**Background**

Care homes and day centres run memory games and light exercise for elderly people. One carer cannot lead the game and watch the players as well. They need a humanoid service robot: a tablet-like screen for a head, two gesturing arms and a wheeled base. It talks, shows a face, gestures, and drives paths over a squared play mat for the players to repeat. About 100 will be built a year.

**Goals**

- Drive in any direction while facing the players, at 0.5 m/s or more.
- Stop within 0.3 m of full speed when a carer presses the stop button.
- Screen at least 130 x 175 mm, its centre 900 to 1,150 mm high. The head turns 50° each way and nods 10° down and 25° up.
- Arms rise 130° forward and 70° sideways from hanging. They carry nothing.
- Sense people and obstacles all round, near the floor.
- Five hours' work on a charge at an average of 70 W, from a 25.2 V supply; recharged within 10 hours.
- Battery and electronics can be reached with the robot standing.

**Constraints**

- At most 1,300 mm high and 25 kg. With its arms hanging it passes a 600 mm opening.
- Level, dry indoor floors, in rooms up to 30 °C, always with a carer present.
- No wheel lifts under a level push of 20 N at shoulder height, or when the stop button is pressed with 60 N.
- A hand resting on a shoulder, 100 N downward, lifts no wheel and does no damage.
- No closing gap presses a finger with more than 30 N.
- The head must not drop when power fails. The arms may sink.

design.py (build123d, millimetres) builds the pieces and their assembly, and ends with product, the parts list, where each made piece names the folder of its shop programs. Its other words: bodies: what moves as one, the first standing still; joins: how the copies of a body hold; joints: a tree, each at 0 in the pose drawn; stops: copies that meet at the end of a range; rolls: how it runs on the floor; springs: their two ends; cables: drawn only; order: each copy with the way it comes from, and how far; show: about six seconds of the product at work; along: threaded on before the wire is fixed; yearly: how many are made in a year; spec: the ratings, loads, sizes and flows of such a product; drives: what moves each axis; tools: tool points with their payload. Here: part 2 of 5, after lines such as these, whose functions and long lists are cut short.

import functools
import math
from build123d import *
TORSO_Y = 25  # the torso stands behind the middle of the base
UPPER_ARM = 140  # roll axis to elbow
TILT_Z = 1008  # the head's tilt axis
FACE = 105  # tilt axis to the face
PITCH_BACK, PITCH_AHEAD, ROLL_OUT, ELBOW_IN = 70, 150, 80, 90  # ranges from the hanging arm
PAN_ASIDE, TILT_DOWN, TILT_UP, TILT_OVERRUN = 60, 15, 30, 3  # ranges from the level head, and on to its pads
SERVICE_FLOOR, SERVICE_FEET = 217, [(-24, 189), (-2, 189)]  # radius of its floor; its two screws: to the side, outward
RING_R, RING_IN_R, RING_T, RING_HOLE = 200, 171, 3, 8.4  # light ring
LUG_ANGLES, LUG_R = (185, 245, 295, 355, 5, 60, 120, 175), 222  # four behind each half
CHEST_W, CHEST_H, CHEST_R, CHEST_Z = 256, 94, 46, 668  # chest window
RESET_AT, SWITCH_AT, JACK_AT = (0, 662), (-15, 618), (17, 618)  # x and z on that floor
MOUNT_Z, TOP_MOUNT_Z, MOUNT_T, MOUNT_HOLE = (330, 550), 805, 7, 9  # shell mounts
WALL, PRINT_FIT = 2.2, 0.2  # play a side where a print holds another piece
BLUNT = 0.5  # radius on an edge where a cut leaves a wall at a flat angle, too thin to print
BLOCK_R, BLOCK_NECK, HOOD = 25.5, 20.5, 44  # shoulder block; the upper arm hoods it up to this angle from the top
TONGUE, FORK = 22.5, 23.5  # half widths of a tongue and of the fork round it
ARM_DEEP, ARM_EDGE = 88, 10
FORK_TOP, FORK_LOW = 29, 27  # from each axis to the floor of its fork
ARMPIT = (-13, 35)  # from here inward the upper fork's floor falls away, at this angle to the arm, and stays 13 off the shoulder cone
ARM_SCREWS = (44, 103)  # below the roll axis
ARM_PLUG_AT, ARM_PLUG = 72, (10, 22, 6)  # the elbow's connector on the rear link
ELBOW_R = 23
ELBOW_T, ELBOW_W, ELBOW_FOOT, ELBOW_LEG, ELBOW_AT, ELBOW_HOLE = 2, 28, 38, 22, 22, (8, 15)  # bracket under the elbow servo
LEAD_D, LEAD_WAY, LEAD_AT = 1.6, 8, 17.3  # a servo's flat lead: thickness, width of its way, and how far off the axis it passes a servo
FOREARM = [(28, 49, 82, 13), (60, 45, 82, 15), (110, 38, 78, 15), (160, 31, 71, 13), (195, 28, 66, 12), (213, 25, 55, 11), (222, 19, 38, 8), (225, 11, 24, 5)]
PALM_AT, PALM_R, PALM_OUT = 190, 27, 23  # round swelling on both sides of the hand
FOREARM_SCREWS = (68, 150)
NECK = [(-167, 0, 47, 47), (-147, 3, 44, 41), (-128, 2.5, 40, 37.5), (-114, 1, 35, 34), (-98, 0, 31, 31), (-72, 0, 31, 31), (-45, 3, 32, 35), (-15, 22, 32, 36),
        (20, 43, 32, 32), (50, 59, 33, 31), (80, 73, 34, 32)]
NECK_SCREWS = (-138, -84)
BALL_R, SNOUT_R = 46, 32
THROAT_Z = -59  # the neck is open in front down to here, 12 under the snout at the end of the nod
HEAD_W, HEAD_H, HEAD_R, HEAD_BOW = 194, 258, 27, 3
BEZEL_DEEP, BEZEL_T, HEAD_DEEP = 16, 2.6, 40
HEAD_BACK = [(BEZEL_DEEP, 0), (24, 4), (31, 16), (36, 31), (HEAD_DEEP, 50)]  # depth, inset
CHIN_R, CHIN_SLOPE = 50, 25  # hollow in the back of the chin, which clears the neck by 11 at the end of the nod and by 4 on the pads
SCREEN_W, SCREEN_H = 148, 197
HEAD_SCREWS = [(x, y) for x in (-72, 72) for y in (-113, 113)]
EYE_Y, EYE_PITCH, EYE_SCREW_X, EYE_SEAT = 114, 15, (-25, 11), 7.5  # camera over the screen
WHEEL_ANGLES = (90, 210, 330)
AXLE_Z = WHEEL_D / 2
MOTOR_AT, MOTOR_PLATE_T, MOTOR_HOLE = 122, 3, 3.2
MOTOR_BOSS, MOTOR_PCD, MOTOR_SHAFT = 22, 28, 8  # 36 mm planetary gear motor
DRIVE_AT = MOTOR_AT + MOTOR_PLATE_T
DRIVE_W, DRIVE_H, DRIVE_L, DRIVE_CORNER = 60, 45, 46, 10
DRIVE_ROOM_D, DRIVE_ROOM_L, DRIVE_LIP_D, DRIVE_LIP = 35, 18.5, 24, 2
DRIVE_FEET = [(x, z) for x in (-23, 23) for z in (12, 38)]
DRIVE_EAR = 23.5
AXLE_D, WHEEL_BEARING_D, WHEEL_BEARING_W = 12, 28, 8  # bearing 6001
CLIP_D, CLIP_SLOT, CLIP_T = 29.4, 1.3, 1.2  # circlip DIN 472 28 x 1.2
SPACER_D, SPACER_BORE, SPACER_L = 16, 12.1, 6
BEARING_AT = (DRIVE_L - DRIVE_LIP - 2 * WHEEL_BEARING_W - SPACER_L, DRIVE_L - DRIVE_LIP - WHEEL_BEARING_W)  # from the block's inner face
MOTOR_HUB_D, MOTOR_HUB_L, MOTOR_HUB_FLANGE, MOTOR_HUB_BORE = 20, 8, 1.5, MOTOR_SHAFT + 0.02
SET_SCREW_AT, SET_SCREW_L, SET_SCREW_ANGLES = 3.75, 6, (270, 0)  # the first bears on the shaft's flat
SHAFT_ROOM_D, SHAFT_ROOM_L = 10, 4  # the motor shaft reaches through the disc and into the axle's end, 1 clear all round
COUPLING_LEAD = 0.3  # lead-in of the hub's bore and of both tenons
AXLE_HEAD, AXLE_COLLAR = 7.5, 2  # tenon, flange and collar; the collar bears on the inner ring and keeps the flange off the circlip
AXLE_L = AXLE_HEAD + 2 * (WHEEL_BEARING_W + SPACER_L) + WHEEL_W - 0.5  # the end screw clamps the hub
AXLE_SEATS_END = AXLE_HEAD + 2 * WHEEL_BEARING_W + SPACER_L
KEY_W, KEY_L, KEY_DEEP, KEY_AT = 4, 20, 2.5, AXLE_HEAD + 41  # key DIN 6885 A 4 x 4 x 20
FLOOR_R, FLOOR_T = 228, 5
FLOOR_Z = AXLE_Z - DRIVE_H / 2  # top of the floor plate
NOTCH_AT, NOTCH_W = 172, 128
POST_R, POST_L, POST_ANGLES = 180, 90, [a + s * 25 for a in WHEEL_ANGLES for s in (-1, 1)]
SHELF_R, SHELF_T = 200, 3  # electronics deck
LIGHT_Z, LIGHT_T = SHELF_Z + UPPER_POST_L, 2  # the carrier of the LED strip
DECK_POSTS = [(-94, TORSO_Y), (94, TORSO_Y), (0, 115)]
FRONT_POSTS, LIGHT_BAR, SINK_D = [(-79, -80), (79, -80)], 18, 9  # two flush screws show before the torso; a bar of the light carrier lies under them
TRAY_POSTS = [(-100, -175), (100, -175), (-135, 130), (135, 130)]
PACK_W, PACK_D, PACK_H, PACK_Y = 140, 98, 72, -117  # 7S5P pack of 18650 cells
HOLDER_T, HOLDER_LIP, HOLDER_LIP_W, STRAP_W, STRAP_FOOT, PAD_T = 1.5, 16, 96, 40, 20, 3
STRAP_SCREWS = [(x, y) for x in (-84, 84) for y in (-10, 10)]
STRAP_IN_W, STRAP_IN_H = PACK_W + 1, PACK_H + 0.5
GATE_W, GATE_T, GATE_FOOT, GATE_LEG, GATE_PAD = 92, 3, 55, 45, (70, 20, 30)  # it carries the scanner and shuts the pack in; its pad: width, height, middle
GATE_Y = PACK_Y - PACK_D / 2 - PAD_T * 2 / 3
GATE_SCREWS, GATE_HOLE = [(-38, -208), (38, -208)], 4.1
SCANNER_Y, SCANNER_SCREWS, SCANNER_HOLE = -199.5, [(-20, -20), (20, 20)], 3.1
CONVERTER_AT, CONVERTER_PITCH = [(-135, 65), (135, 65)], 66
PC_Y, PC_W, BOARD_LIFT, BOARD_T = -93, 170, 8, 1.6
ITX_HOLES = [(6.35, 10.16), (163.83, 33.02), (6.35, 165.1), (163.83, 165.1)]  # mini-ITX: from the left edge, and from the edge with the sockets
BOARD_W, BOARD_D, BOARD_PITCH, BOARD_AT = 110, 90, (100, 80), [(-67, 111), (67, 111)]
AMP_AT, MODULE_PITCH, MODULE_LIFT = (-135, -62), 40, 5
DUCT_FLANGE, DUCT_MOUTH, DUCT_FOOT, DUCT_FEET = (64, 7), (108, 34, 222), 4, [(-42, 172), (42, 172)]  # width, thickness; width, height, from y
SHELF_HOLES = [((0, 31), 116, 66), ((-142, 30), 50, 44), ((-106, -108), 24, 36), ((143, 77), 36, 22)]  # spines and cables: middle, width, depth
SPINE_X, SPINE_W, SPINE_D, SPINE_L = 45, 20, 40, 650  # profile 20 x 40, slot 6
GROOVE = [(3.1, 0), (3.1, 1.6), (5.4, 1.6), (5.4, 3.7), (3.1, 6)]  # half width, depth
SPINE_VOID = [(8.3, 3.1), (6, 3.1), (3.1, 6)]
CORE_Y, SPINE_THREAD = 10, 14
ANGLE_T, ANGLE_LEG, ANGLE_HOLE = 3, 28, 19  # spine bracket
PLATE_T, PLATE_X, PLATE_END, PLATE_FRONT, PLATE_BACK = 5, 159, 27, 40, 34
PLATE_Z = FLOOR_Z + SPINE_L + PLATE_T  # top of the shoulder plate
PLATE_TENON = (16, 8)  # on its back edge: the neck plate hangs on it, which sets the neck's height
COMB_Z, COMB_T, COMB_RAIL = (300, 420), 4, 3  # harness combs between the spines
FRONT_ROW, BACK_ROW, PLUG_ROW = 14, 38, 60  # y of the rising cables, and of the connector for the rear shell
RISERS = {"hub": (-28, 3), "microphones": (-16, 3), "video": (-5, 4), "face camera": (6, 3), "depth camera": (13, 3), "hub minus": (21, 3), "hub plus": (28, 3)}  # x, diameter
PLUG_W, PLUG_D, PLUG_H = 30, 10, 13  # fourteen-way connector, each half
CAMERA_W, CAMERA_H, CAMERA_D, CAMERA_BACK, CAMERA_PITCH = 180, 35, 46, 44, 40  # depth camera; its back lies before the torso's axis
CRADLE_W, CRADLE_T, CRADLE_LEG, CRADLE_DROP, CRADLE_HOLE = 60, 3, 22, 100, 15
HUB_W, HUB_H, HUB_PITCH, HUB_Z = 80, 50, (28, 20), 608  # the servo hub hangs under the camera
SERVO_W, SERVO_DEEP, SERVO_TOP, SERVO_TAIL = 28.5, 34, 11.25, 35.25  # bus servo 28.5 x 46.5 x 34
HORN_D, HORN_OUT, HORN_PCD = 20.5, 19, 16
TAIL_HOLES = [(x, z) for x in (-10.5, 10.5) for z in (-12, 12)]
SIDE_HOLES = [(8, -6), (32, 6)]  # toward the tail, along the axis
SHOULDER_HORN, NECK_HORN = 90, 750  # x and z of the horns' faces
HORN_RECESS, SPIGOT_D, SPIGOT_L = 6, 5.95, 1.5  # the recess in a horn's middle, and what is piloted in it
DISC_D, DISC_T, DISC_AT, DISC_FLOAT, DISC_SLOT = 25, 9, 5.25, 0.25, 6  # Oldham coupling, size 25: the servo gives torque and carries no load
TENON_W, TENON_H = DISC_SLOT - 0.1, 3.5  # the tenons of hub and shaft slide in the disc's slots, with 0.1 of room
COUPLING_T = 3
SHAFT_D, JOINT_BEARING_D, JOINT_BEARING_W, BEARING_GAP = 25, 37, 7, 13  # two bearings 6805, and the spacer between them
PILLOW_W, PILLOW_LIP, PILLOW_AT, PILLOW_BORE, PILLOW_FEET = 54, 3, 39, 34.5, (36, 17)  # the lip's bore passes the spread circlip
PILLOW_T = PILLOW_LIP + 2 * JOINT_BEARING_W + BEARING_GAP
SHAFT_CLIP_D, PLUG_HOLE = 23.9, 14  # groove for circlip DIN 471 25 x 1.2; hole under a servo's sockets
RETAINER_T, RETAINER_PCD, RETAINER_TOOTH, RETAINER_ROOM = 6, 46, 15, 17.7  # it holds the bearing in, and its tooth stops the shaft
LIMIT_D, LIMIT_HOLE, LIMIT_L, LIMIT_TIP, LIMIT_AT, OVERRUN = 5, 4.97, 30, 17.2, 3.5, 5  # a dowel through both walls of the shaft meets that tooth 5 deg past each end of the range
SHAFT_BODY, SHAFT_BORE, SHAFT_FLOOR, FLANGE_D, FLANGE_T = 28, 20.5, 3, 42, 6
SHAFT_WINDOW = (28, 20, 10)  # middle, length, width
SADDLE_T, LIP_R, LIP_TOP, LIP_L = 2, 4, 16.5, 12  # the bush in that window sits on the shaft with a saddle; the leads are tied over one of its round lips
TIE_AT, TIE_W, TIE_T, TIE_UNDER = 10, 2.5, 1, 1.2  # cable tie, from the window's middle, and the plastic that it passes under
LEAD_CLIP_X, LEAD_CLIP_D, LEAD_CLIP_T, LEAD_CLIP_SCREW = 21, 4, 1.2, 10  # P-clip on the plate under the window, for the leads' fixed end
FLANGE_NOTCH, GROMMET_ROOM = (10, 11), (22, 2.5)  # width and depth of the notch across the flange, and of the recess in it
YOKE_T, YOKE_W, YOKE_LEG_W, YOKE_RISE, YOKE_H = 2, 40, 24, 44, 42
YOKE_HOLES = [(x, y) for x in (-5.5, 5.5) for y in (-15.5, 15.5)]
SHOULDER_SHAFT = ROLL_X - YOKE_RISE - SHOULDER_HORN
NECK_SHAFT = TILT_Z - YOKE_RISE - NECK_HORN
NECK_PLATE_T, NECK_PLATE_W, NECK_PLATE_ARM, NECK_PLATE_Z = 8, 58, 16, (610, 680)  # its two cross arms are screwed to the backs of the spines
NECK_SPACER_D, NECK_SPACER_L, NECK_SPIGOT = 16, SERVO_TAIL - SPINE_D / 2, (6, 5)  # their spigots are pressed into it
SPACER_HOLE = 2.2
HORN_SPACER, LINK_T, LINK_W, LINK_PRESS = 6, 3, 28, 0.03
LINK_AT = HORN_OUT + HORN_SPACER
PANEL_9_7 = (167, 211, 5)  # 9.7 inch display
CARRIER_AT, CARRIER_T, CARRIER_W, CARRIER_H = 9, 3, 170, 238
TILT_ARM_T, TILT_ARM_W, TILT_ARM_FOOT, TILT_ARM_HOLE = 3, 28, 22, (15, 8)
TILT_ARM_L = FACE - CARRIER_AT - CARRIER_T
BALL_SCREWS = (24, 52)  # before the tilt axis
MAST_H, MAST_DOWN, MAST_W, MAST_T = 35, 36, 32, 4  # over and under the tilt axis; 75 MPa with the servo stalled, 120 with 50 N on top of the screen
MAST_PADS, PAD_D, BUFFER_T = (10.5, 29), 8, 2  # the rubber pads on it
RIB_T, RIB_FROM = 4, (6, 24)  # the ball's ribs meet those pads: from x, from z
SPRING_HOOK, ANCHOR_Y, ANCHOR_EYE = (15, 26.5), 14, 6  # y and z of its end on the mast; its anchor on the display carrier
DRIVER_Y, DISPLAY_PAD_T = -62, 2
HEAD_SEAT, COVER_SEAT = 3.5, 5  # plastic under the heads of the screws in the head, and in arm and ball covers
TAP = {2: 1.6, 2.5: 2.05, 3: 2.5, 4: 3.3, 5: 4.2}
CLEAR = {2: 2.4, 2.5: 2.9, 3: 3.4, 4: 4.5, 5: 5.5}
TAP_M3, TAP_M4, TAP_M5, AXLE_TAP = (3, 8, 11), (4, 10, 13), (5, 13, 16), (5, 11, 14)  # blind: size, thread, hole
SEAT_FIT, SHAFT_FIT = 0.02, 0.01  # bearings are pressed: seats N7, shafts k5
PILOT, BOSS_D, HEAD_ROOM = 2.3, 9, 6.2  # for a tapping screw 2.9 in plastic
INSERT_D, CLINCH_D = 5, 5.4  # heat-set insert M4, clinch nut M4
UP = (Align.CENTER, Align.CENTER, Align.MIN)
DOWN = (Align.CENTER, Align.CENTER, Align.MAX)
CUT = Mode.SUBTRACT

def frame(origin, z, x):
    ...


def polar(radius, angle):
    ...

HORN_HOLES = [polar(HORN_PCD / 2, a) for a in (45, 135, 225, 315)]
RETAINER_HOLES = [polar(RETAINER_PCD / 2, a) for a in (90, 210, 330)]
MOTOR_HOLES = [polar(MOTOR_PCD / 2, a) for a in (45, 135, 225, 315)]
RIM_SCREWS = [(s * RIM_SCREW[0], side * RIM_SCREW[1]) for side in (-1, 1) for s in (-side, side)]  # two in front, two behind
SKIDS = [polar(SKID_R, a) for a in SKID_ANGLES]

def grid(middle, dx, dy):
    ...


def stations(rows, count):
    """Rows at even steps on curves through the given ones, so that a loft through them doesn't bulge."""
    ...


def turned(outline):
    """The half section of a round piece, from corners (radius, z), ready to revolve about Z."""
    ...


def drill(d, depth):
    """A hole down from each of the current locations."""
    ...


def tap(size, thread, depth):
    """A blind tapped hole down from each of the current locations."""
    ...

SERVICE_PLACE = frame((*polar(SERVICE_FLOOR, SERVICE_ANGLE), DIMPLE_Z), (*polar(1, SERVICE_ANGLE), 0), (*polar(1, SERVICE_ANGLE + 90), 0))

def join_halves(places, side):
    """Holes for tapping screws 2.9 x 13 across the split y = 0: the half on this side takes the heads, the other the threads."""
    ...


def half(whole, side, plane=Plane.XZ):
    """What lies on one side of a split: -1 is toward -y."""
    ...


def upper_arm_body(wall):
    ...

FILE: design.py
def make_upper_arm_a():
    """Front of the left upper arm, and back of the right one."""
    screws = [(0, -z) for z in ARM_SCREWS]
    seat, armpit = LINK_AT + LINK_T, Pos(ARMPIT[0], -FORK_TOP) * Rot(0, 0, 90 - ARMPIT[1])
    with BuildPart() as room:
        add(upper_arm_body(WALL))
        with BuildSketch(Plane.XZ):  # floors of the two forks
            with Locations((0, -FORK_TOP - WALL / 2), (0, FORK_LOW - UPPER_ARM + WALL / 2)):
                Rectangle(80, WALL)
            with Locations(armpit):
                Rectangle(40, WALL, align=(Align.MAX, Align.MAX))
            Rectangle(LINK_W + 1, UPPER_ARM, align=(Align.CENTER, Align.MAX), mode=CUT)  # the link passes here
        extrude(amount=FORK, mode=CUT)
        for z, out in ((-FORK_TOP - WALL / 2, BLOCK_R + 1), (FORK_LOW - UPPER_ARM + WALL / 2, LEAD_AT + 3)):  # and the elbow's lead here
            with Locations((0, 0, z)):
                Box(out, LEAD_WAY, WALL, align=(Align.MIN, Align.CENTER, Align.CENTER))
        with BuildSketch(Plane.XZ.offset(seat)):
            with Locations(*screws):
                Circle(BOSS_D / 2 + 0.5)
        extrude(amount=ARM_DEEP, mode=CUT)
    with BuildPart() as cover:
        add(upper_arm_body(0))
        add(room.part, mode=CUT)
        with BuildSketch(Plane.XZ):
            with BuildLine():
                Polyline((0, -FORK_TOP), (0, 0), polar(60, 90 - HOOD), (-40, 50), (-40, -FORK_TOP), close=True)
            make_face()
            with Locations((0, FORK_LOW - UPPER_ARM - 40)):
                Rectangle(80, 80)
            with Locations(armpit):
                Rectangle(40, 20, align=(Align.MAX, Align.MIN))
        extrude(amount=FORK, mode=CUT)
        with Locations(*[frame((x, -ARM_DEEP / 2, z), (0, -1, 0), (1, 0, 0)) for x, z in screws]):
            drill(HEAD_ROOM, ARM_DEEP / 2 - seat - COVER_SEAT)
            drill(CLEAR[3], ARM_DEEP / 2 - seat)
    return cover.part


def make_upper_arm_b():
    with BuildPart() as cover:
        add(mirror(make_upper_arm_a(), about=Plane.XZ, mode=Mode.PRIVATE))
    return cover.part


def forearm_body(wall):
    """Tongue, blade and palm, about the elbow."""
    rows = FOREARM if not wall else [(FOREARM[0][0] + wall, *FOREARM[0][1:]), *FOREARM[1:-2]]
    with BuildPart() as body:
        for down, thick, wide, radius in stations(rows, 16):
            with BuildSketch(Plane.XY.offset(-down)):
                RectangleRounded(thick - 2.1 * wall, wide - 2.3 * wall, min(radius, thick / 2 - 1) - wall)
        loft()
        with BuildSketch(Plane.XZ):
            with Locations((0, -PALM_AT)):
                Ellipse(PALM_OUT - wall, PALM_R - wall)
            split(bisect_by=Plane((0, -PALM_AT, 0), z_dir=(0, 1, 0)))
        revolve(axis=Axis((0, 0, -PALM_AT), (1, 0, 0)))
    with BuildPart() as tongue:
        with BuildSketch(Plane.XZ):
            Circle(ELBOW_R - wall)
            Rectangle(2 * (ELBOW_R - wall), FOREARM[0][0] + 4, align=(Align.CENTER, Align.MAX))
        extrude(amount=TONGUE - wall, both=True)
        fillet(tongue.edges().filter_by(Plane.XZ).filter_by(lambda e: e.center().Z > -FOREARM[0][0]), 5 - wall)
        add(body.part)
    return tongue.part


ELBOW_SCREWS = [(s * ELBOW_HOLE[0], -SERVO_TAIL - ELBOW_HOLE[1]) for s in (-1, 1)]


@functools.cache
def forearm_cover():
    screws = [(0, -z) for z in FOREARM_SCREWS]
    with BuildPart() as room:
        add(forearm_body(WALL))
        with BuildSketch(Plane.XZ):
            with Locations(*screws):
                Circle(BOSS_D / 2)
        extrude(amount=50, both=True, mode=CUT)
        with BuildSketch(Plane.XZ.offset(ELBOW_AT)):  # bosses for the servo's bracket
            with Locations(*ELBOW_SCREWS):
                Circle(BOSS_D / 2)
        extrude(amount=30, mode=CUT)
        with Locations((0, 0, 20)):  # cradle round the servo's head
            Box(60, 60, 24, mode=CUT)
        Box(SERVO_W + 2 * PRINT_FIT, SERVO_DEEP + 2 * PRINT_FIT, SERVO_TOP + PRINT_FIT, align=UP)
    with BuildPart() as cover:
        add(forearm_body(0))
        add(room.part, mode=CUT)
        Cylinder(HORN_D / 2 + 0.75, 2 * FORK, rotation=(90, 0, 0), mode=CUT)
        Box(2 * LEAD_AT + 3, LEAD_WAY, ELBOW_R + 1, align=UP, mode=CUT)  # the lead wraps round the servo's head as the elbow bends
        join_halves(screws, 1)
        with Locations(*[frame((x, -ELBOW_AT, z), (0, 1, 0), (1, 0, 0)) for x, z in ELBOW_SCREWS]):
            drill(PILOT, 9)
    return cover.part


def make_forearm_front():
    return half(forearm_cover(), -1)


def make_forearm_rear():
    return half(forearm_cover(), 1)


# ================================================================ Neck and head, about the tilt axis

FIN_TOP, FIN_Y = NECK[-1][:2]
FIN_SCREW = (62, 40)  # y and z
MIC_HOLES = grid((0, FIN_Y - 2), 26, 26)


def neck_body(wall):
    rows = stations(NECK, 22)
    if wall:
        rows[0][0] -= 1
        rows[-1] = [a + (b - a) * wall / (rows[-1][0] - rows[-2][0]) for a, b in zip(rows[-1], rows[-2])]
    with BuildPart() as body:
        for z, y, a, b in rows:
            with BuildSketch(Plane.XY.offset(z)):
                with Locations((0, y)):
                    Ellipse(b - 1.2 * wall, a - 1.05 * wall, rotation=90)
        loft()
    return body.part


@functools.cache
def neck_cover():
    sides = [frame((s * 60, 0, z), (s, 0, 0), (0, 1, 0)) for s in (-1, 1) for z in NECK_SCREWS]
    with BuildPart() as room:
        add(neck_body(WALL))
        with BuildSketch(Plane.YZ):  # bosses that seat on the neck shaft
            with Locations(*[(0, z) for z in NECK_SCREWS]):
                Circle(BOSS_D / 2 + 1)
            with Locations(FIN_SCREW):
                Circle(BOSS_D / 2)
        extrude(amount=60, both=True, mode=CUT)
        with BuildSketch(Plane.XY.offset(FIN_TOP - 9)):  # ledges under the microphone board
            with Locations((-30, FIN_Y - 2), (30, FIN_Y - 2)):
                Rectangle(30, 20)
        extrude(amount=2, mode=CUT)
    with BuildPart() as cover:
        add(neck_body(0))
        Sphere(BALL_R + 2, rotation=(0, 90, 20), mode=CUT)
        fillet(cover.edges().filter_by(GeomType.BSPLINE).filter_by(lambda e: (e @ 0.5).length < BALL_R + 2.1), BLUNT)  # the rim of the ball's socket
        add(room.part, mode=CUT)
        Cylinder(SHAFT_BODY / 2, 200, align=DOWN, mode=CUT)
        with Locations((0, -10, THROAT_Z)):  # room for the head to nod, and for a finger under it
            Box(90, 60, 70, align=(Align.CENTER, Align.MAX, Align.MIN), mode=CUT)
        with Locations(*sides):
            drill(HEAD_ROOM, 60 - SHAFT_BODY / 2 - 5)
            drill(CLEAR[3], 50)
        with Locations(frame((4, *FIN_SCREW), (1, 0, 0), (0, 1, 0))):
            Cylinder(HEAD_ROOM / 2, 50, align=UP, mode=CUT)
            drill(CLEAR[3], 4)
            drill(PILOT, 14.5)
        with Locations(*[(x, y, FIN_TOP + 1) for x, y in MIC_HOLES]):
            drill(4, WALL + 2)
    return cover.part


def make_neck_left():
    return half(neck_cover(), -1, Plane.YZ)


def make_neck_right():
    return half(neck_cover(), 1, Plane.YZ)


def ball_body(wall):
    end, start = FACE - HEAD_DEEP - 1 + wall, math.sqrt((BALL_R - wall) ** 2 - (SNOUT_R - wall) ** 2)
    with BuildPart() as body:
        with BuildSketch():
            with BuildLine():
                ThreePointArc((0, BALL_R - wall), (BALL_R - wall, 0), (SNOUT_R - wall, -start))
                Polyline((SNOUT_R - wall, -start), (SNOUT_R + 2 - wall, -end), (0, -end), (0, BALL_R - wall))
            make_face()
        revolve(axis=Axis.Y)
    return body.part


def make_ball_left():
    screws = [(-y, 0) for y in BALL_SCREWS]
    seat = HORN_OUT + TILT_ARM_T
    with BuildPart() as room:
        add(ball_body(WALL))
        with BuildSketch(Plane.YZ.offset(seat)):
            with Locations(*screws):
                Circle(BOSS_D / 2)
        extrude(amount=40, mode=CUT)
        for raised, y in ((-TILT_DOWN - TILT_OVERRUN, MAST_Y + MAST_T + BUFFER_T), (TILT_UP + TILT_OVERRUN, MAST_Y - BUFFER_T - RIB_T)):  # a stop rib past each end of the nod
            with Locations(Rot(raised, 0, 0) * Pos(RIB_FROM[0], y, RIB_FROM[1])):
                Box(BALL_R, RIB_T, BALL_R, align=Align.MIN, mode=CUT)
    with BuildPart() as ball:
        add(ball_body(0))
        add(room.part, mode=CUT)
        split(bisect_by=Plane.YZ)
        with BuildSketch(Plane.YZ):  # the neck passes here as the head nods
            with BuildLine():
                Polyline((0, -10), polar(90, -23), (0, -90), polar(90, -146), close=True)
            make_face()
            Circle(BALL_R + 8, mode=Mode.INTERSECT)
        extrude(amount=23, mode=CUT)
        fillet(ball.edges().filter_by(GeomType.ELLIPSE).sort_by_distance((0, 0, 0))[0], BLUNT)  # where that slot leaves the snout's inside
        with Locations(*[frame((60, y, z), (1, 0, 0), (0, 1, 0)) for y, z in screws]):
            drill(HEAD_ROOM, 60 - seat - COVER_SEAT)
            drill(CLEAR[3], 60 - seat)
    return ball.part


def make_ball_right():
    with BuildPart() as ball:
        add(mirror(make_ball_left(), about=Plane.YZ, mode=Mode.PRIVATE))
    return ball.part


def head_outline(depth, inset):
    """The head's outline, with slightly bowed sides; z runs back from the face."""
    x, y = HEAD_W / 2 - inset, HEAD_H / 2 - inset
    corners = [(x - HEAD_BOW, y - 1), (HEAD_BOW - x, y - 1), (HEAD_BOW - x, 1 - y), (x - HEAD_BOW, 1 - y)]
    with BuildSketch(Plane.XY.offset(depth)) as outline:
        with BuildLine():
            for k, middle in enumerate([(0, y), (-x, 0), (0, -y), (x, 0)]):
                ThreePointArc(corners[k], middle, corners[(k + 1) % 4])
        make_face()
        fillet(outline.vertices(), max(HEAD_R - inset, 20))
    return outline.sketch


def make_head_bezel():
    width, height, _ = PANEL_9_7
    with BuildPart() as room:
        extrude(head_outline(BEZEL_T, WALL), amount=BEZEL_DEEP)
        fillet(room.faces().sort_by(Axis.Z)[0].edges(), 3.5)
    with BuildPart() as bezel:
        extrude(head_outline(0, 0), amount=BEZEL_DEEP)
        fillet(bezel.faces().sort_by(Axis.Z)[0].edges(), 6)
        add(room.part, mode=CUT)
        with BuildSketch(Plane.XY.offset(BEZEL_T)):  # ribs that locate the display
            with GridLocations(width + 2.4, 120, 2, 2):
                Rectangle(2, 24)
            with GridLocations(90, height + 2.4, 2, 2):
                Rectangle(20, 2)
        extrude(amount=4)
        with Locations(*[(x, y, CARRIER_AT) for x, y in HEAD_SCREWS]):
            Cylinder(BOSS_D / 2, CARRIER_AT - BEZEL_T, align=DOWN)
            drill(PILOT, CARRIER_AT - 1.5)
        with Locations(*[(x, EYE_Y, EYE_SEAT) for x in EYE_SCREW_X]):
            Cylinder(2.8, EYE_SEAT - BEZEL_T, align=DOWN)
            drill(1.75, EYE_SEAT - 1.5)
        with BuildSketch():
            RectangleRounded(SCREEN_W, SCREEN_H, 4)
            with Locations((0, EYE_Y)):
                Circle(4)
            with Locations((-EYE_PITCH, EYE_Y)):
                Circle(3)
        extrude(amount=BEZEL_T, mode=CUT)
        chamfer(bezel.faces().sort_by(Axis.Z)[0].inner_wires().sort_by(SortBy.LENGTH)[-1].edges(), 1.2)
        with BuildSketch():  # shallow recess round camera and lamp
            with Locations((1 - EYE_PITCH / 2, EYE_Y)):
                SlotOverall(34, 14)
        extrude(amount=0.8, mode=CUT)
    return bezel.part


def make_head_back():
    seat, rows = CARRIER_AT + CARRIER_T, stations(HEAD_BACK, 9)
    chin = Pos(0, -HEAD_H / 2, BEZEL_DEEP + 1) * Rot(CHIN_SLOPE, 0, 0) * Pos(0, 0, CHIN_R) * Rot(90, 0, 0)
    with BuildPart() as room:
        loft([head_outline(depth - WALL * min(1, 0.3 + k / 4), inset + WALL * (1 - k / 12)) for k, (depth, inset) in enumerate(rows)])
        with Locations(*HEAD_SCREWS):
            Cylinder(BOSS_D / 2 + 0.5, HEAD_DEEP, align=UP, mode=CUT)
        with Locations(chin):
            Cylinder(CHIN_R + WALL, HEAD_H, mode=CUT)
    with BuildPart() as back:
        loft([head_outline(depth, inset) for depth, inset in rows])
        with Locations(chin):
            Cylinder(CHIN_R, HEAD_H, mode=CUT)
        add(room.part, mode=CUT)
        with Locations(*[(x, y, seat) for x, y in HEAD_SCREWS]):
            Cylinder(BOSS_D / 2 + 0.5, BEZEL_DEEP - seat, align=UP)
            Cylinder(CLEAR[3] / 2, 5, align=UP, mode=CUT)
        with Locations(*[(x, y, seat + HEAD_SEAT) for x, y in HEAD_SCREWS]):
            Cylinder(HEAD_ROOM / 2, HEAD_DEEP, align=UP, mode=CUT)
        with Locations((0, 0, HEAD_DEEP)):
            drill(2 * SNOUT_R - 8, 2 * WALL)
        with BuildSketch(Plane.XY.offset(HEAD_DEEP - 8)):  # vents over the display's driver
            with Locations((0, DRIVER_Y)):
                with GridLocations(7, 0, 9, 1):
                    SlotOverall(26, 2.5, rotation=90)
        extrude(amount=9, mode=CUT)
    return back.part


# ================================================================ Wheel drives (z outward along the axle, y up)

DRIVES = [frame((0, 0, AXLE_Z), (*polar(1, a), 0), (*polar(1, a + 90), 0)) for a in WHEEL_ANGLES]
DRIVE_EARS = [(-DRIVE_EAR, 0), (DRIVE_EAR, 0)]


def drive_outline():
    with BuildSketch() as outline:
        Rectangle(DRIVE_W, DRIVE_H)
        chamfer(outline.vertices().group_by(Axis.Y)[-1], DRIVE_CORNER)
    return outline.sketch


def make_drive_block():
    seat_r, groove = (WHEEL_BEARING_D - SEAT_FIT) / 2, BEARING_AT[0] - CLIP_SLOT
    with BuildPart() as block:
        extrude(drive_outline(), amount=DRIVE_L)
        revolve(turned([(0, 0), (DRIVE_ROOM_D / 2, 0), (DRIVE_ROOM_D / 2, DRIVE_ROOM_L), (seat_r + 0.5, DRIVE_ROOM_L), (seat_r, DRIVE_ROOM_L + 0.5),
                        (seat_r, groove), (CLIP_D / 2, groove), (CLIP_D / 2, BEARING_AT[0]), (seat_r, BEARING_AT[0]),  # seat for two bearings 6001
                        (seat_r, DRIVE_L - DRIVE_LIP), (DRIVE_LIP_D / 2, DRIVE_L - DRIVE_LIP), (DRIVE_LIP_D / 2, DRIVE_L), (0, DRIVE_L)]), axis=Axis.Z, mode=CUT)
        with Locations(*[frame((x, y, 0), (0, 0, -1), (1, 0, 0)) for x, y in DRIVE_EARS]):
            tap(*TAP_M4)
        with Locations(*[frame((x, -DRIVE_H / 2, z), (0, -1, 0), (1, 0, 0)) for x, z in DRIVE_FEET]):
            tap(*TAP_M5)
    return block.part


def make_motor_plate():
    with BuildPart() as plate:
        with BuildSketch():
            Rectangle(DRIVE_W, DRIVE_H - 2)
            Circle(MOTOR_BOSS / 2 + 0.1, mode=CUT)
            with Locations(*DRIVE_EARS):
                Circle(CLEAR[4] / 2, mode=CUT)
        extrude(amount=MOTOR_PLATE_T)
        fillet(plate.edges().filter_by(Axis.Z).filter_by(lambda e: abs(e.center().Y) > DRIVE_H / 3), DRIVE_CORNER)
        with Locations(*MOTOR_HOLES):
            Hole(MOTOR_HOLE / 2)
    return plate.part


AXLE_FREE_D = AXLE_D - 0.04  # the wheel slides on here
MOTOR_DISC_AT = BEARING_AT[0] - AXLE_HEAD + TENON_H - DISC_FLOAT - DISC_T
MOTOR_HUB_AT = MOTOR_DISC_AT - DISC_FLOAT - MOTOR_HUB_L  # from the motor plate: a feeler gauge sets it, and so the disc's end float


def beside_tenon(root):
    """What is milled away on both sides of a tenon with a lead-in, which stands along the y of this plane."""
    flank = TENON_W / 2
    with BuildSketch(root) as sides:
        Polygon((flank, 0), (DISC_D, 0), (DISC_D, TENON_H), (flank - COUPLING_LEAD, TENON_H), (flank, TENON_H - COUPLING_LEAD), align=None)
        mirror(about=Plane.YZ)
    return sides.sketch


def motor_hub_profile():
    body, flange, step = MOTOR_HUB_D / 2, DISC_D / 2, MOTOR_HUB_L - MOTOR_HUB_FLANGE
    return [(body - 0.3, 0), (body, 0.3), (body, step), (flange, step), (flange, MOTOR_HUB_L + TENON_H)]


def make_motor_hub():
    """Its body turns between the heads of the motor's screws; its tenon drives the disc."""
    bore = MOTOR_HUB_BORE / 2
    with BuildPart() as hub:
        revolve(turned([(bore, COUPLING_LEAD), (bore + COUPLING_LEAD, 0), *motor_hub_profile(), (bore, MOTOR_HUB_L + TENON_H)]), axis=Axis.Z)
        extrude(beside_tenon(Plane((0, 0, MOTOR_HUB_L), x_dir=(1, 0, 0), z_dir=(0, -1, 0))), amount=DISC_D, both=True, mode=CUT)
        with Locations(*[frame((*polar(MOTOR_HUB_D / 2, a), SET_SCREW_AT), (*polar(1, a), 0), (0, 0, 1)) for a in SET_SCREW_ANGLES]):
            drill(4, MOTOR_HUB_D / 2)  # M4
    return hub.part


def axle_profile():
    flange, collar, seat, free = DISC_D / 2, SPACER_D / 2, (AXLE_D + SHAFT_FIT) / 2, AXLE_FREE_D / 2
    return [(flange, 0), (flange, AXLE_HEAD - AXLE_COLLAR), (collar, AXLE_HEAD - AXLE_COLLAR), (collar, AXLE_HEAD), (seat, AXLE_HEAD), (seat, AXLE_SEATS_END),
            (free, AXLE_SEATS_END + 0.5), (free, AXLE_L - 0.8), (free - 0.8, AXLE_L)]


def make_axle():
    with BuildPart() as axle:
        revolve(turned([(0, 0), *axle_profile(), (0, AXLE_L)]), axis=Axis.Z)
        with Locations(Rot(180, 0, 0)):
            drill(SHAFT_ROOM_D, SHAFT_ROOM_L)
        extrude(beside_tenon(Plane((0, 0, TENON_H), x_dir=(0, 1, 0), z_dir=(-1, 0, 0))), amount=DISC_D, both=True, mode=CUT)
        with Locations((0, 0, AXLE_L)):
            tap(*AXLE_TAP)
        with BuildSketch(Plane.XZ.offset(AXLE_D / 2 - KEY_DEEP)):
            with Locations((0, KEY_AT)):
                SlotOverall(KEY_L, KEY_W, rotation=90)
        extrude(amount=KEY_W, mode=CUT)
    return axle.part


def make_axle_spacer():
    with BuildPart() as spacer:
        with BuildSketch():
            Circle(SPACER_D / 2)
            Circle(SPACER_BORE / 2, mode=CUT)
        extrude(amount=SPACER_L)
    return spacer.part


# ================================================================ Base frame


def seen_from_above(place, points):
    return [tuple((place * Pos(*p)).position)[:2] for p in points]


SPINE_CORES = [(x, y) for x in (-SPINE_X, SPINE_X) for y in (-CORE_Y, CORE_Y)]
POSTS = [polar(POST_R, a) for a in POST_ANGLES]
CONVERTER_HOLES = [(x, y + s * CONVERTER_PITCH / 2) for x, y in CONVERTER_AT for s in (-1, 1)]
ITX_PATTERN = [(x - PC_W / 2, PC_W / 2 - y) for x, y in ITX_HOLES]
PC_HOLES = [(x, PC_Y + y) for x, y in ITX_PATTERN]
BOARD_HOLES = [p for at in BOARD_AT for p in grid(at, *BOARD_PITCH)]
MODULE_HOLES = [(AMP_AT[0], AMP_AT[1] + s * MODULE_PITCH / 2) for s in (-1, 1)]
ANGLE_HOLES = [(s * (SPINE_X + SPINE_W / 2 + ANGLE_HOLE), TORSO_Y + y) for s in (1, -1) for y in (-CORE_Y, CORE_Y)]
SERVICE_HOLES = seen_from_above(SERVICE_PLACE, [(x, 0, r - SERVICE_FLOOR) for x, r in SERVICE_FEET])
DECK_NUTS = DECK_POSTS + ANGLE_HOLES + DUCT_FEET + SERVICE_HOLES
PACK_POSTS = [(x, PACK_Y + y) for x, y in STRAP_SCREWS]

def make_floor_plate():
    with BuildPart() as plate:
        with BuildSketch():
            Circle(FLOOR_R)
            with PolarLocations(NOTCH_AT + 50, 3, WHEEL_ANGLES[0]):
                RectangleRounded(100, NOTCH_W, 6, mode=CUT)
            with Locations((0, -20), (-72, 100), (72, 100)):  # air for the electronics
                Circle(24, mode=CUT)
        extrude(amount=FLOOR_T)
        with Locations(*[p for d in DRIVES for p in seen_from_above(d, [(x, 0, DRIVE_AT + z) for x, z in DRIVE_FEET])], *[(x, TORSO_Y + y) for x, y in SPINE_CORES]):
            Hole(CLEAR[5] / 2)
        with Locations(*[polar(LUG_R, a) for a in LUG_ANGLES]):
            Hole(CLEAR[4] / 2)
        with Locations(*[(x, SCANNER_Y + y) for x, y in SCANNER_SCREWS]):
            Hole(6.5 / 2)  # room for the heads of the scanner's screws
        with Locations(*POSTS, *TRAY_POSTS, *CONVERTER_HOLES, *PACK_POSTS, *GATE_SCREWS):
            Hole(4 / 2)  # M4
        with Locations(*SKIDS):
            Hole(5 / 2)  # M5
    return plate.part


def make_electronics_deck():
    with BuildPart() as deck:
        with BuildSketch():
            Circle(SHELF_R)
            for middle, width, depth in SHELF_HOLES:
                with Locations(middle):
                    RectangleRounded(width, depth, 5, mode=CUT)
            with Locations((0, PC_Y)):
                RectangleRounded(110, 110, 15, mode=CUT)
        extrude(amount=SHELF_T)
        with Locations(*POSTS):
            Hole(CLEAR[4] / 2)
        with Locations(*DECK_NUTS):
            Hole(CLINCH_D / 2)
        with Locations(*PC_HOLES, *BOARD_HOLES, *MODULE_HOLES):
            Hole(3 / 2)  # M3
    return deck.part


def make_light_carrier():
    """The LED strip is stuck on top of it and shines up through the light ring."""
    with BuildPart() as carrier:
        with BuildSketch():
            Circle(RING_R)
            Circle(RING_IN_R, mode=CUT)
            with Locations((0, FRONT_POSTS[0][1])):
                Rectangle(2 * RING_IN_R, LIGHT_BAR)
            with Locations(*RIM_SCREWS):  # ears for the rim screws
                RectangleRounded(18, 18, 4)
        extrude(amount=LIGHT_T)
        with Locations(*POSTS):
            Hole(CLEAR[4] / 2)
        with Locations(*FRONT_POSTS, *RIM_SCREWS):
            Hole(CLINCH_D / 2)
    return carrier.part


def folded(path, thickness, radius):
    """The section of bent sheet in the XZ plane: path runs along one face, and the metal lies to its left."""
    ways = [(Vector(b) - Vector(a)).normalized() for a, b in zip(path, path[1:])]
    lefts = [Vector(-w.Y, w.X) * thickness for w in ways]
    other = [Vector(path[0]) + lefts[0], *[Vector(p) + a + b for p, a, b in zip(path[1:], lefts, lefts[1:])], Vector(path[-1]) + lefts[-1]]
    with BuildSketch(Plane.XZ) as section:
        with BuildLine():
            Polyline(*path, *other[::-1], close=True)
        make_face()
        for here, there, a, b in zip(path[1:], other[1:], ways, ways[1:]):
            inside, outside = (there, Vector(here)) if a.cross(b).Z > 0 else (Vector(here), there)
            fillet(section.vertices().sort_by_distance(inside)[0], radius)
            fillet(section.vertices().sort_by_distance(outside)[0], radius + thickness)
    return section.sketch


HOLDER_EAR = STRAP_IN_W / 2 + HOLDER_T + STRAP_FOOT
TRAY_PATH = [(-PACK_D / 2, 0), (PACK_D / 2 + HOLDER_T, 0), (PACK_D / 2 + HOLDER_T, HOLDER_LIP)]
STRAP_PATH = [(-HOLDER_EAR, 0), *[(s * STRAP_IN_W / 2, z) for s, z in ((-1, 0), (-1, STRAP_IN_H), (1, STRAP_IN_H), (1, 0))], (HOLDER_EAR, 0)]


def make_battery_tray():
    """x runs aft, to the lip that the pack is pushed against."""
    with BuildPart() as tray:
        extrude(folded(TRAY_PATH, HOLDER_T, HOLDER_T), amount=HOLDER_LIP_W / 2, both=True)
        with BuildSketch():
            RectangleRounded(STRAP_W, 2 * HOLDER_EAR, 4)
        extrude(amount=HOLDER_T)
        with Locations(*[(y, x) for x, y in STRAP_SCREWS]):
            Hole(CLEAR[4] / 2)
    return tray.part


def make_battery_strap():
    with BuildPart() as strap:
        extrude(folded(STRAP_PATH, HOLDER_T, HOLDER_T), amount=STRAP_W / 2, both=True)
        with Locations(*STRAP_SCREWS):
            Hole(CLEAR[4] / 2)
    return strap.part


def make_battery_pad():
    """Foam between gate and pack, squeezed by a third."""
    with BuildPart() as pad:
        with BuildSketch():
            RectangleRounded(*GATE_PAD[:2], 3)
        extrude(amount=PAD_T)
    return pad.part


def bare_board(width, depth, pitch):
    with BuildPart() as board:
        with BuildSketch():
            RectangleRounded(width, depth, 3)
            with GridLocations(*pitch, 2, 2):
                Circle(3.2 / 2, mode=CUT)
        extrude(amount=BOARD_T)
    return board.part


def make_power_board():
    """Fuses, main relay with its soft-off hold, two stop relays with precharge and reset, the contact strip's monitor, charging interlock and the 24 V outlets."""
    return bare_board(BOARD_W, BOARD_D, BOARD_PITCH)


def make_drive_board():
    """Controller, three motor bridges with their braking relays and resistors, the 5 V converter, and the sockets of rangers, light ring and fan."""
    return bare_board(BOARD_W, BOARD_D, BOARD_PITCH)


def make_servo_hub():
    """USB adapter of the servo bus, and a fused 12 V outlet for each servo."""
    return bare_board(HUB_W, HUB_H, HUB_PITCH)


# ================================================================ Spine and shoulder frame


def spine_corners():
    """The outline of the profile, counter-clockwise, and its void."""
    x, y = SPINE_W / 2, SPINE_D / 2
    groove = [(-w, d) for w, d in GROOVE] + GROOVE[::-1]
    side = [(x - 0.6, -y), (x, 0.6 - y), *[(x - d, c + w) for c in (-CORE_Y, CORE_Y) for w, d in groove], (x, y - 0.6), (x - 0.6, y), *[(-w, y - d) for w, d in groove]]
    void = [(a, -b) for a, b in SPINE_VOID[::-1]] + SPINE_VOID
    return side + [(-a, -b) for a, b in side], void + [(-a, -b) for a, b in void]


def make_spine():
    outline, void = spine_corners()
    with BuildPart() as spine:
        with BuildSketch():
            Polygon(*outline, align=None)
            Polygon(*void, align=None, mode=CUT)
            with GridLocations(0, 2 * CORE_Y, 1, 2):
                Circle(TAP[5] / 2, mode=CUT)
        extrude(amount=SPINE_L)
        with Locations(*[frame((0, y, z), (0, 0, way), (1, 0, 0)) for y in (-CORE_Y, CORE_Y) for z, way in ((0, -1), (SPINE_L, 1))]):
            drill(5, SPINE_THREAD)  # M5
        with Locations(*[frame((0, 0, z - FLOOR_Z), (0, 1, 0), (1, 0, 0)) for z in MOUNT_Z]):
            Hole(CLEAR[4] / 2)
    return spine.part


def angle_path(foot, leg):
    return [(0, leg), (0, 0), (foot, 0)]


def angle(foot, leg, width, thickness):
    """An L with its outer corner along y: the foot runs along x, the leg up z."""
    with BuildPart() as bent:
        extrude(folded(angle_path(foot, leg), thickness, thickness), amount=width / 2, both=True)
    return bent.part


def make_battery_gate():
    """Its foot runs forward under the scanner. Close holes keep the scanner's heading when the gate has been off."""
    with BuildPart() as gate:
        add(angle(GATE_FOOT, GATE_LEG, GATE_W, GATE_T))
        with Locations(*[(GATE_Y - SCANNER_Y - y, x) for x, y in SCANNER_SCREWS]):
            Hole(SCANNER_HOLE / 2)
        with Locations(*[(GATE_Y - y, x) for x, y in GATE_SCREWS]):
            Hole(GATE_HOLE / 2)
    return gate.part


def make_spine_bracket():
    with BuildPart() as bracket:
        add(angle(ANGLE_LEG, ANGLE_LEG, SPINE_D, ANGLE_T))
        with Locations(*[place for y in (-CORE_Y, CORE_Y) for place in (Pos(ANGLE_HOLE, y, 0), Pos(0, y, ANGLE_HOLE) * Rot(0, 90, 0))]):
            Hole(CLEAR[4] / 2)
    return bracket.part


def make_harness_comb():
    """Screwed to the backs of both spines. The cables clip into its front edge, and those of the rear shell pass its window;
    their connector snaps into the shelf behind, where a hand reaches it."""
    inside, back = SPINE_X - SPINE_W / 2 - 0.3, SPINE_D / 2
    with BuildPart() as comb:
        with BuildSketch():
            with Locations((0, back)):
                Rectangle(2 * inside, back + TORSO_Y - FRONT_ROW + 4, align=(Align.CENTER, Align.MAX))
                Rectangle(PLUG_W + 10, PLUG_ROW - TORSO_Y - back + PLUG_D / 2 + 4, align=(Align.CENTER, Align.MIN))
            for x, d in RISERS.values():
                with Locations((x, FRONT_ROW - TORSO_Y)):
                    Circle(d / 2, mode=CUT)
                    Rectangle(d - 0.8, 5, align=(Align.CENTER, Align.MAX), mode=CUT)
            with Locations((0, BACK_ROW - TORSO_Y), (0, PLUG_ROW - TORSO_Y)):
                Rectangle(PLUG_W + 2 * PRINT_FIT, PLUG_D + 2 * PRINT_FIT, mode=CUT)
        extrude(amount=COMB_T / 2, both=True)
        with BuildSketch(Plane.XZ.offset(-back)):
            RectangleRounded(2 * SPINE_X + SPINE_W, 16, 4)
            with GridLocations(2 * SPINE_X, 0, 2, 1):
                Circle(CLEAR[4] / 2, mode=CUT)
        extrude(amount=-COMB_RAIL)
    return comb.part


def make_camera_cradle():
    """Its leg hangs from the shoulder plate with the depth camera."""
    top = PLATE_Z - PLATE_T
    with BuildPart() as cradle:
        add(angle(CRADLE_LEG, CRADLE_DROP, CRADLE_W, CRADLE_T))
        with Locations(*[place for y in (-CAMERA_PITCH / 2, CAMERA_PITCH / 2) for place in (Pos(CRADLE_HOLE, y, 0), Pos(0, y, top - CHEST_Z) * Rot(0, 90, 0))]):
            Hole(CLEAR[3] / 2)
        with BuildSketch(Plane.YZ):
            with Locations((0, top - CHEST_Z + 13)):
                RectangleRounded(34, 12, 4)  # the camera's plug
            with Locations(*grid((0, top - HUB_Z), *HUB_PITCH)):
                Circle(3 / 2)  # M3
        extrude(amount=CRADLE_T, mode=CUT)
    return cradle.part


SERVO_FEET = [(x, z - HORN_OUT) for x, z in TAIL_HOLES]
BLOCK_FEET = grid((0, PILLOW_AT + PILLOW_T / 2), *PILLOW_FEET)


def joint_holes(place, side=1):
    """Holes for a servo, its bearing block and the leads' clip in the plate under them; place is the middle of the horn's face, with y along the axis."""
    with Locations(place):
        with Locations(*SERVO_FEET):
            Hole(CLEAR[2.5] / 2)
        with Locations((0, -HORN_OUT)):
            Hole(PLUG_HOLE / 2)
        with Locations(*BLOCK_FEET):
            Hole(CLEAR[4] / 2)
        with Locations((-side * LEAD_CLIP_X, SHAFT_WINDOW[0] - LEAD_CLIP_SCREW)):
            Hole(4 / 2)  # M4


def make_shoulder_plate():
    with BuildPart() as plate:
        with BuildSketch() as outline:
            Polygon((PLATE_X, -PLATE_END), (PLATE_X, PLATE_END), (SPINE_X, PLATE_BACK), (-SPINE_X, PLATE_BACK), (-PLATE_X, PLATE_END), (-PLATE_X, -PLATE_END),
                    (-SPINE_X, -PLATE_FRONT), (SPINE_X, -PLATE_FRONT), align=None)
            fillet(outline.vertices(), 4)
            with Locations((0, PLATE_BACK)):
                RectangleRounded(PLATE_TENON[0], 2 * PLATE_TENON[1], 2)
            with Locations((0, -3)):
                RectangleRounded(60, 30, 8, mode=CUT)  # the harness
        extrude(amount=PLATE_T)
        for s in (-1, 1):
            joint_holes(Pos(s * SHOULDER_HORN, 0) * Rot(0, 0, -90 * s), s)
        with Locations(*SPINE_CORES):
            Hole(CLEAR[5] / 2)
        with Locations(*[(s * CAMERA_PITCH / 2, CRADLE_HOLE - CAMERA_BACK) for s in (-1, 1)]):
            Hole(3 / 2)  # M3
    return plate.part


NECK_PLATE_HOLES = [(x, z) for x in (SPINE_X, -SPINE_X) for z in NECK_PLATE_Z]


def make_neck_plate():
    """y is the height over the floor. It hangs on the shoulder plate's tenon, and its rolled face lies on four spacers, so the spines set the pan axis upright."""
    low, high = NECK_PLATE_Z[0] - NECK_PLATE_ARM / 2, NECK_HORN + PILLOW_AT + PILLOW_T + 1
    with BuildPart() as plate:
        with BuildSketch() as outline:
            with Locations((0, (low + high) / 2)):
                Rectangle(NECK_PLATE_W, high - low)
            with Locations(*[(0, z) for z in NECK_PLATE_Z]):
                Rectangle(2 * SPINE_X + NECK_PLATE_ARM + 2, NECK_PLATE_ARM)
            fillet(outline.vertices(), 5)
            with Locations(RESET_AT):
                Circle(11, mode=CUT)  # the reset button's tabs
            with Locations((0, PLATE_Z)):
                Rectangle(PLATE_TENON[0] + 0.4, NECK_PLATE_T, align=(Align.CENTER, Align.MAX), mode=CUT)
        extrude(amount=NECK_PLATE_T)
        joint_holes(Pos(0, NECK_HORN))
        with Locations(*NECK_PLATE_HOLES):
            Hole(NECK_SPIGOT[0] / 2)
    return plate.part


def make_neck_spacer():
    with BuildPart() as spacer:
        with BuildSketch():
            Circle(NECK_SPACER_D / 2)
        extrude(amount=NECK_SPACER_L)
        revolve(turned([(0, NECK_SPACER_L), *[(r, z + NECK_SPACER_L) for r, z in spigot(NECK_SPIGOT[0] + LINK_PRESS, NECK_SPIGOT[1])[::-1]]]), axis=Axis.Z)
        Hole(CLEAR[4] / 2)
    return spacer.part


# ================================================================ Servo joints (z outward from the horn's face)


def pillow_outline():
    with BuildSketch() as outline:
        Circle(PILLOW_W / 2)
        Rectangle(PILLOW_W, SERVO_TAIL, align=(Align.CENTER, Align.MAX))
    return outline.sketch


def make_bearing_block():
    seat, floor = (JOINT_BEARING_D - SEAT_FIT) / 2, PILLOW_LIP
    with BuildPart() as block:
        extrude(pillow_outline(), amount=PILLOW_T)
        revolve(turned([(0, 0), (PILLOW_BORE / 2, 0), (PILLOW_BORE / 2, floor), (seat, floor), (seat, PILLOW_T - 0.5), (seat + 0.5, PILLOW_T), (0, PILLOW_T)]),
                axis=Axis.Z, mode=CUT)  # seat for two bearings 6805
        with Locations(*[frame((x, -SERVO_TAIL, z - PILLOW_AT), (0, -1, 0), (1, 0, 0)) for x, z in BLOCK_FEET]):
            tap(*TAP_M4)
        with Locations(*[(x, y, PILLOW_T) for x, y in RETAINER_HOLES]):
            tap(*TAP_M3)
    return block.part


def retainer(first, last):
    """The limit pin swings freely from the first angle to the last."""
    with BuildPart() as plate:
        with BuildSketch():
            Circle(PILLOW_W / 2)
            Circle(RETAINER_TOOTH, mode=CUT)
            with Locations(*RETAINER_HOLES):
                Circle(CLEAR[3] / 2, mode=CUT)
        extrude(amount=RETAINER_T)
        with BuildSketch():
            Polygon((0, 0), *[polar(PILLOW_W, first + (last - first) * k / 4) for k in range(5)], align=None)
            for angle in (first, last):
                Rectangle(PILLOW_W, LIMIT_D, align=(Align.MIN, Align.CENTER), rotation=angle)
            Circle(RETAINER_ROOM, mode=Mode.INTERSECT)
        extrude(amount=RETAINER_T, mode=CUT)
    return plate.part


def make_shoulder_retainer():
    """As it lies on the left; on the right it is turned over."""
    return retainer(180 - PITCH_AHEAD - OVERRUN, 180 + PITCH_BACK + OVERRUN)


def make_neck_retainer():
    return retainer(180 - PAN_ASIDE - OVERRUN, 180 + PAN_ASIDE + OVERRUN)


SHAFT_SHOULDER = PILLOW_AT + PILLOW_T
JOINT_BEARING_AT = (PILLOW_AT + PILLOW_LIP, SHAFT_SHOULDER - JOINT_BEARING_W)
SHAFT_GROOVE = JOINT_BEARING_AT[0] - CLIP_SLOT
SHAFT_SEAT = SHAFT_GROOVE - 1  # the seat for the bearings 6805 starts here
SHAFT_END = DISC_AT + DISC_T + DISC_FLOAT
SHAFT_TIP, SHAFT_FREE_D, JOINT_SPACER_BORE = SHAFT_END - TENON_H, SHAFT_D - 0.3, SHAFT_D + 0.1
COUPLING_H = DISC_AT - DISC_FLOAT + TENON_H


def make_joint_spacer():
    with BuildPart() as spacer:
        with BuildSketch():
            Circle(SHAFT_BODY / 2)
            Circle(JOINT_SPACER_BORE / 2, mode=CUT)
        extrude(amount=BEARING_GAP)
    return spacer.part


def spigot(d, length):
    """The outline of a spigot with its lead-in, from its tip to its root at z = 0."""
    lead = math.copysign(0.3, length)
    return [(0, length), (d / 2 - 0.3, length), (d / 2, length - lead), (d / 2, 0)]


def make_coupling_hub():
    """Piloted in the horn and screwed to it on the bench; its tenon drives the disc."""
    with BuildPart() as hub:
        revolve(turned([*spigot(SPIGOT_D, -SPIGOT_L), (HORN_D / 2, 0), (HORN_D / 2, COUPLING_H), (0, COUPLING_H)]), axis=Axis.Z)
        with Locations(*[(s * (TENON_W + HORN_D) / 2, 0, COUPLING_T) for s in (-1, 1)]):
            Box(HORN_D, HORN_D, COUPLING_H, align=UP, mode=CUT)
        with Locations(*HORN_HOLES):
            Hole(CLEAR[2] / 2)
    return hub.part


def shaft_profile(length):
    """The outside of a hollow shaft from its tenon: radius, z."""
    free, seat, body, flange = SHAFT_FREE_D / 2, (SHAFT_D + SHAFT_FIT) / 2, SHAFT_BODY / 2, FLANGE_D / 2
    return [(free - 0.5, SHAFT_TIP), (free, SHAFT_TIP + 0.5), (free, SHAFT_SEAT - 1), (seat, SHAFT_SEAT), (seat, SHAFT_SHOULDER), (body, SHAFT_SHOULDER),
            (body, length - FLANGE_T), (flange - 0.5, length - FLANGE_T), (flange, length - FLANGE_T + 0.5), (flange, length)]


def joint_shaft(length, cover_screws=()):
    with BuildPart() as shaft:
        revolve(turned([(0, SHAFT_TIP), *shaft_profile(length), (0, length)]), axis=Axis.Z)
        with Locations((0, 0, length)):
            drill(SHAFT_BORE, length - SHAFT_END - SHAFT_FLOOR)
            drill(*GROMMET_ROOM)
        with Locations(*[(0, s * (TENON_W + SHAFT_D) / 2, SHAFT_TIP) for s in (-1, 1)]):
            Box(SHAFT_D, SHAFT_D, TENON_H, align=UP, mode=CUT)
        with BuildSketch(Plane.YZ):  # leads pass the flange here, close beside the yoke
            with Locations((0, length)):
                SlotOverall(2 * FLANGE_NOTCH[1], FLANGE_NOTCH[0], rotation=90)
        extrude(amount=FLANGE_D, both=True, mode=CUT)
        with BuildSketch(Plane.XY.offset(SHAFT_GROOVE)):
            Circle(SHAFT_BODY / 2)
            Circle(SHAFT_CLIP_D / 2, mode=CUT)
        extrude(amount=CLIP_SLOT, mode=CUT)
        with Locations(frame((0, SHAFT_BODY / 2, SHAFT_SHOULDER + LIMIT_AT), (0, 1, 0), (1, 0, 0))):
            Hole(LIMIT_HOLE / 2)  # reamed under size, for a dowel pin 5 m6
        with Locations(*[(x, y, length) for x, y in YOKE_HOLES]):
            drill(3, FLANGE_T)  # M3
        with BuildSketch(Plane.XZ):  # the leads enter here, with their plugs
            with Locations((0, SHAFT_WINDOW[0])):
                SlotOverall(*SHAFT_WINDOW[1:], rotation=90)
        extrude(amount=SHAFT_D, mode=CUT)
        for z in cover_screws:
            with Locations(frame((0, 0, z), (0, 1, 0), (1, 0, 0))):
                Hole(3 / 2)  # M3
    return shaft.part


def make_shoulder_shaft():
    return joint_shaft(SHOULDER_SHAFT)


NECK_SHAFT_SCREWS = [TILT_Z + z - NECK_HORN for z in NECK_SCREWS]


def make_neck_shaft():
    return joint_shaft(NECK_SHAFT, NECK_SHAFT_SCREWS)


def make_lead_bush():
    """Lines the shaft's window, which takes its load, and is bonded on by its saddle. The leads leave over a lip whose radius they can bear, and are tied down on it."""
    (middle, long, wide), inner = SHAFT_WINDOW, SHAFT_FREE_D / 2 + 0.1
    mouth = wide / 2 - PRINT_FIT - 1
    with BuildPart() as bush:
        with BuildSketch(Plane.XY.offset(middle)):
            Circle(inner + SADDLE_T)
            split(bisect_by=Plane.XZ)
        extrude(amount=long / 2 + 0.5, both=True)
        with BuildSketch(Plane.XY.offset(middle)):
            with Locations(*[(s * (mouth + LIP_R + 2), LIP_R + 2 - LIP_TOP) for s in (-1, 1)]):
                RectangleRounded(2 * LIP_R + 4, 2 * LIP_R + 4, LIP_R)
        extrude(amount=LIP_L / 2, both=True)
        Cylinder(inner, PILLOW_AT, align=UP, mode=CUT)
        with BuildSketch(Plane.XZ.offset(SHAFT_BORE / 2 - 1)):
            with Locations((0, middle)):
                SlotOverall(long - 2 * PRINT_FIT, wide - 2 * PRINT_FIT, rotation=90)
        extrude(amount=inner - SHAFT_BORE / 2 + 1.2)
        with BuildSketch(Plane.XZ):
            with Locations((0, middle)):
                SlotOverall(long - wide + 2 * mouth, 2 * mouth + 0.1, rotation=90)
        extrude(amount=LIP_TOP, mode=CUT)
        with Locations(*[(s * TIE_AT, TIE_UNDER - LIP_TOP, middle) for s in (-1, 1)]):
            Box(TIE_W + 1, TIE_T + 1, LIP_L, align=(Align.CENTER, Align.MIN, Align.CENTER), mode=CUT)
    return bush.part


YOKE_IN, YOKE_BORE, YOKE_TAPER = SERVO_W + 0.1, 16, (12, 24)
MAST_Y = YOKE_IN / 2 + YOKE_T
MAST_HOLES = [(along, -down) for down, _ in SIDE_HOLES for _, along in SIDE_HOLES]
YOKE_SIDE_HOLES = [(s, s * along, YOKE_RISE - down) for s in (-1, 1) for down, along in SIDE_HOLES]  # side, y, z
YOKE_PATH = [(s * (YOKE_IN / 2 + YOKE_T), z) for s, z in ((-1, YOKE_H), (-1, 0), (1, 0), (1, YOKE_H))]


def yoke(side_holes):
    """A U round a servo."""
    x, (low, high) = YOKE_IN / 2 + YOKE_T, YOKE_TAPER
    with BuildPart() as bent:
        extrude(folded(YOKE_PATH, YOKE_T, YOKE_T), amount=YOKE_W / 2, both=True)
        with BuildSketch(Plane.YZ):
            side = [(YOKE_W / 2, 0), (YOKE_W / 2, low), (YOKE_LEG_W / 2, high), (YOKE_LEG_W / 2, YOKE_H)]
            Polygon(*side, *[(-y, z) for y, z in side[::-1]], align=None)
        extrude(amount=x, both=True, mode=Mode.INTERSECT)
        Hole(YOKE_BORE / 2)
        with Locations(*YOKE_HOLES):
            Hole(CLEAR[3] / 2)
        with Locations(*[frame((s * x, y, z), (s, 0, 0), (0, 1, 0)) for s, y, z in side_holes]):
            drill(CLEAR[2.5], YOKE_T)
    return bent.part


def make_yoke():
    return yoke(YOKE_SIDE_HOLES)


def make_neck_yoke():
    """The mast's four screws pass its rear leg."""
    return yoke([*YOKE_SIDE_HOLES[2:], *[(-1, y, YOKE_RISE + z) for y, z in MAST_HOLES]])


def make_neck_mast():
    """Screwed through the yoke to the tilt servo. It carries the stop pads, and the balance spring hooks round the bridge between its hole and its notch."""
    hook = SPRING_HOOK[1]
    side = [(YOKE_LEG_W / 2 - 1, -MAST_DOWN), (MAST_W / 2, -14), (MAST_W / 2, MAST_H - 4), (MAST_W / 2 - 4, MAST_H)]
    with BuildPart() as mast:
        with BuildSketch():
            Polygon(*side, *[(-x, y) for x, y in side[::-1]], align=None)
            with Locations((0, MAST_H)):
                SlotOverall(2 * (MAST_H - hook - 1.5), 6, rotation=90, mode=CUT)
        extrude(amount=MAST_T)
        with Locations((0, hook - 3.2)):
            Hole(CLEAR[3] / 2)
        with Locations(*MAST_HOLES):
            Hole(CLEAR[2.5] / 2)
    return mast.part


def make_elbow_bracket():
    """Screwed to the servo's tail on the bench; its leg is then screwed into the open front half of the forearm."""
    with BuildPart() as bracket:
        add(angle(ELBOW_FOOT, ELBOW_LEG, ELBOW_W, ELBOW_T))
        with BuildSketch():
            with Locations((ELBOW_AT, 0)):
                RectangleRounded(12, 13, 2)  # the servo's plug
                with Locations(*[(along, across) for across, along in TAIL_HOLES]):
                    Circle(CLEAR[2.5] / 2)
        extrude(amount=ELBOW_T, mode=CUT)
        with Locations(*[Pos(0, s * ELBOW_HOLE[0], ELBOW_HOLE[1]) * Rot(0, 90, 0) for s in (-1, 1)]):
            Hole(CLEAR[3] / 2)
    return bracket.part


def horn_spacer_profile():
    pressed = [(r, z + HORN_SPACER) for r, z in spigot(HORN_RECESS + LINK_PRESS, LINK_T)]
    return [*spigot(SPIGOT_D, -SPIGOT_L), (HORN_D / 2, 0), (HORN_D / 2, HORN_SPACER), *pressed[::-1]]


def make_horn_spacer():
    """Pressed into the link with the holes in line; its other spigot pilots the link in the horn."""
    with BuildPart() as spacer:
        revolve(turned(horn_spacer_profile()), axis=Axis.Z)
        with Locations(*HORN_HOLES):
            Hole(SPACER_HOLE / 2)
    return spacer.part


def make_arm_link():
    """The roll axis is at the origin, the elbow toward -y."""
    with BuildPart() as link:
        with BuildSketch():
            with Locations((0, -UPPER_ARM / 2)):
                SlotCenterToCenter(UPPER_ARM, LINK_W, rotation=90)
        extrude(amount=LINK_T)
        with Locations((0, 0), (0, -UPPER_ARM)):
            Hole(HORN_RECESS / 2)
            with Locations(*HORN_HOLES):
                Hole(CLEAR[2] / 2)
        with Locations(*[(0, -y) for y in ARM_SCREWS]):
            Hole(3 / 2)  # M3
        with Locations((0, -ARM_PLUG_AT)):
            Hole(CLEAR[4] / 2)  # the clip of the elbow's connector
    return link.part


def make_tilt_arm():
    """The foot lies on the display carrier; the leg reaches back to the tilt axis."""
    with BuildPart() as arm:
        add(angle(TILT_ARM_FOOT, TILT_ARM_L, TILT_ARM_W, TILT_ARM_T))
        with BuildSketch(Plane.YZ):
            with Locations((0, TILT_ARM_L)):
                Circle(TILT_ARM_W / 2)
        extrude(amount=TILT_ARM_T)
        with Locations(*[(TILT_ARM_HOLE[0], s * TILT_ARM_HOLE[1]) for s in (-1, 1)]):
            Hole(CLEAR[3] / 2)
        with Locations(Pos(0, 0, TILT_ARM_L) * Rot(0, 90, 0)):
            Hole(HORN_RECESS / 2)  # for a dowel pin 6 m6
            with Locations(*HORN_HOLES):
                Hole(CLEAR[2] / 2)
            with Locations(*[(x, 0) for x in BALL_SCREWS]):
                Hole(3 / 2)  # M3
    return arm.part


TILT_ARM_SCREWS = [(s * (HORN_OUT + TILT_ARM_HOLE[0]), t * TILT_ARM_HOLE[1]) for s in (-1, 1) for t in (-1, 1)]
DRIVER_SCREWS = [(s * MODULE_PITCH / 2, DRIVER_Y) for s in (-1, 1)]
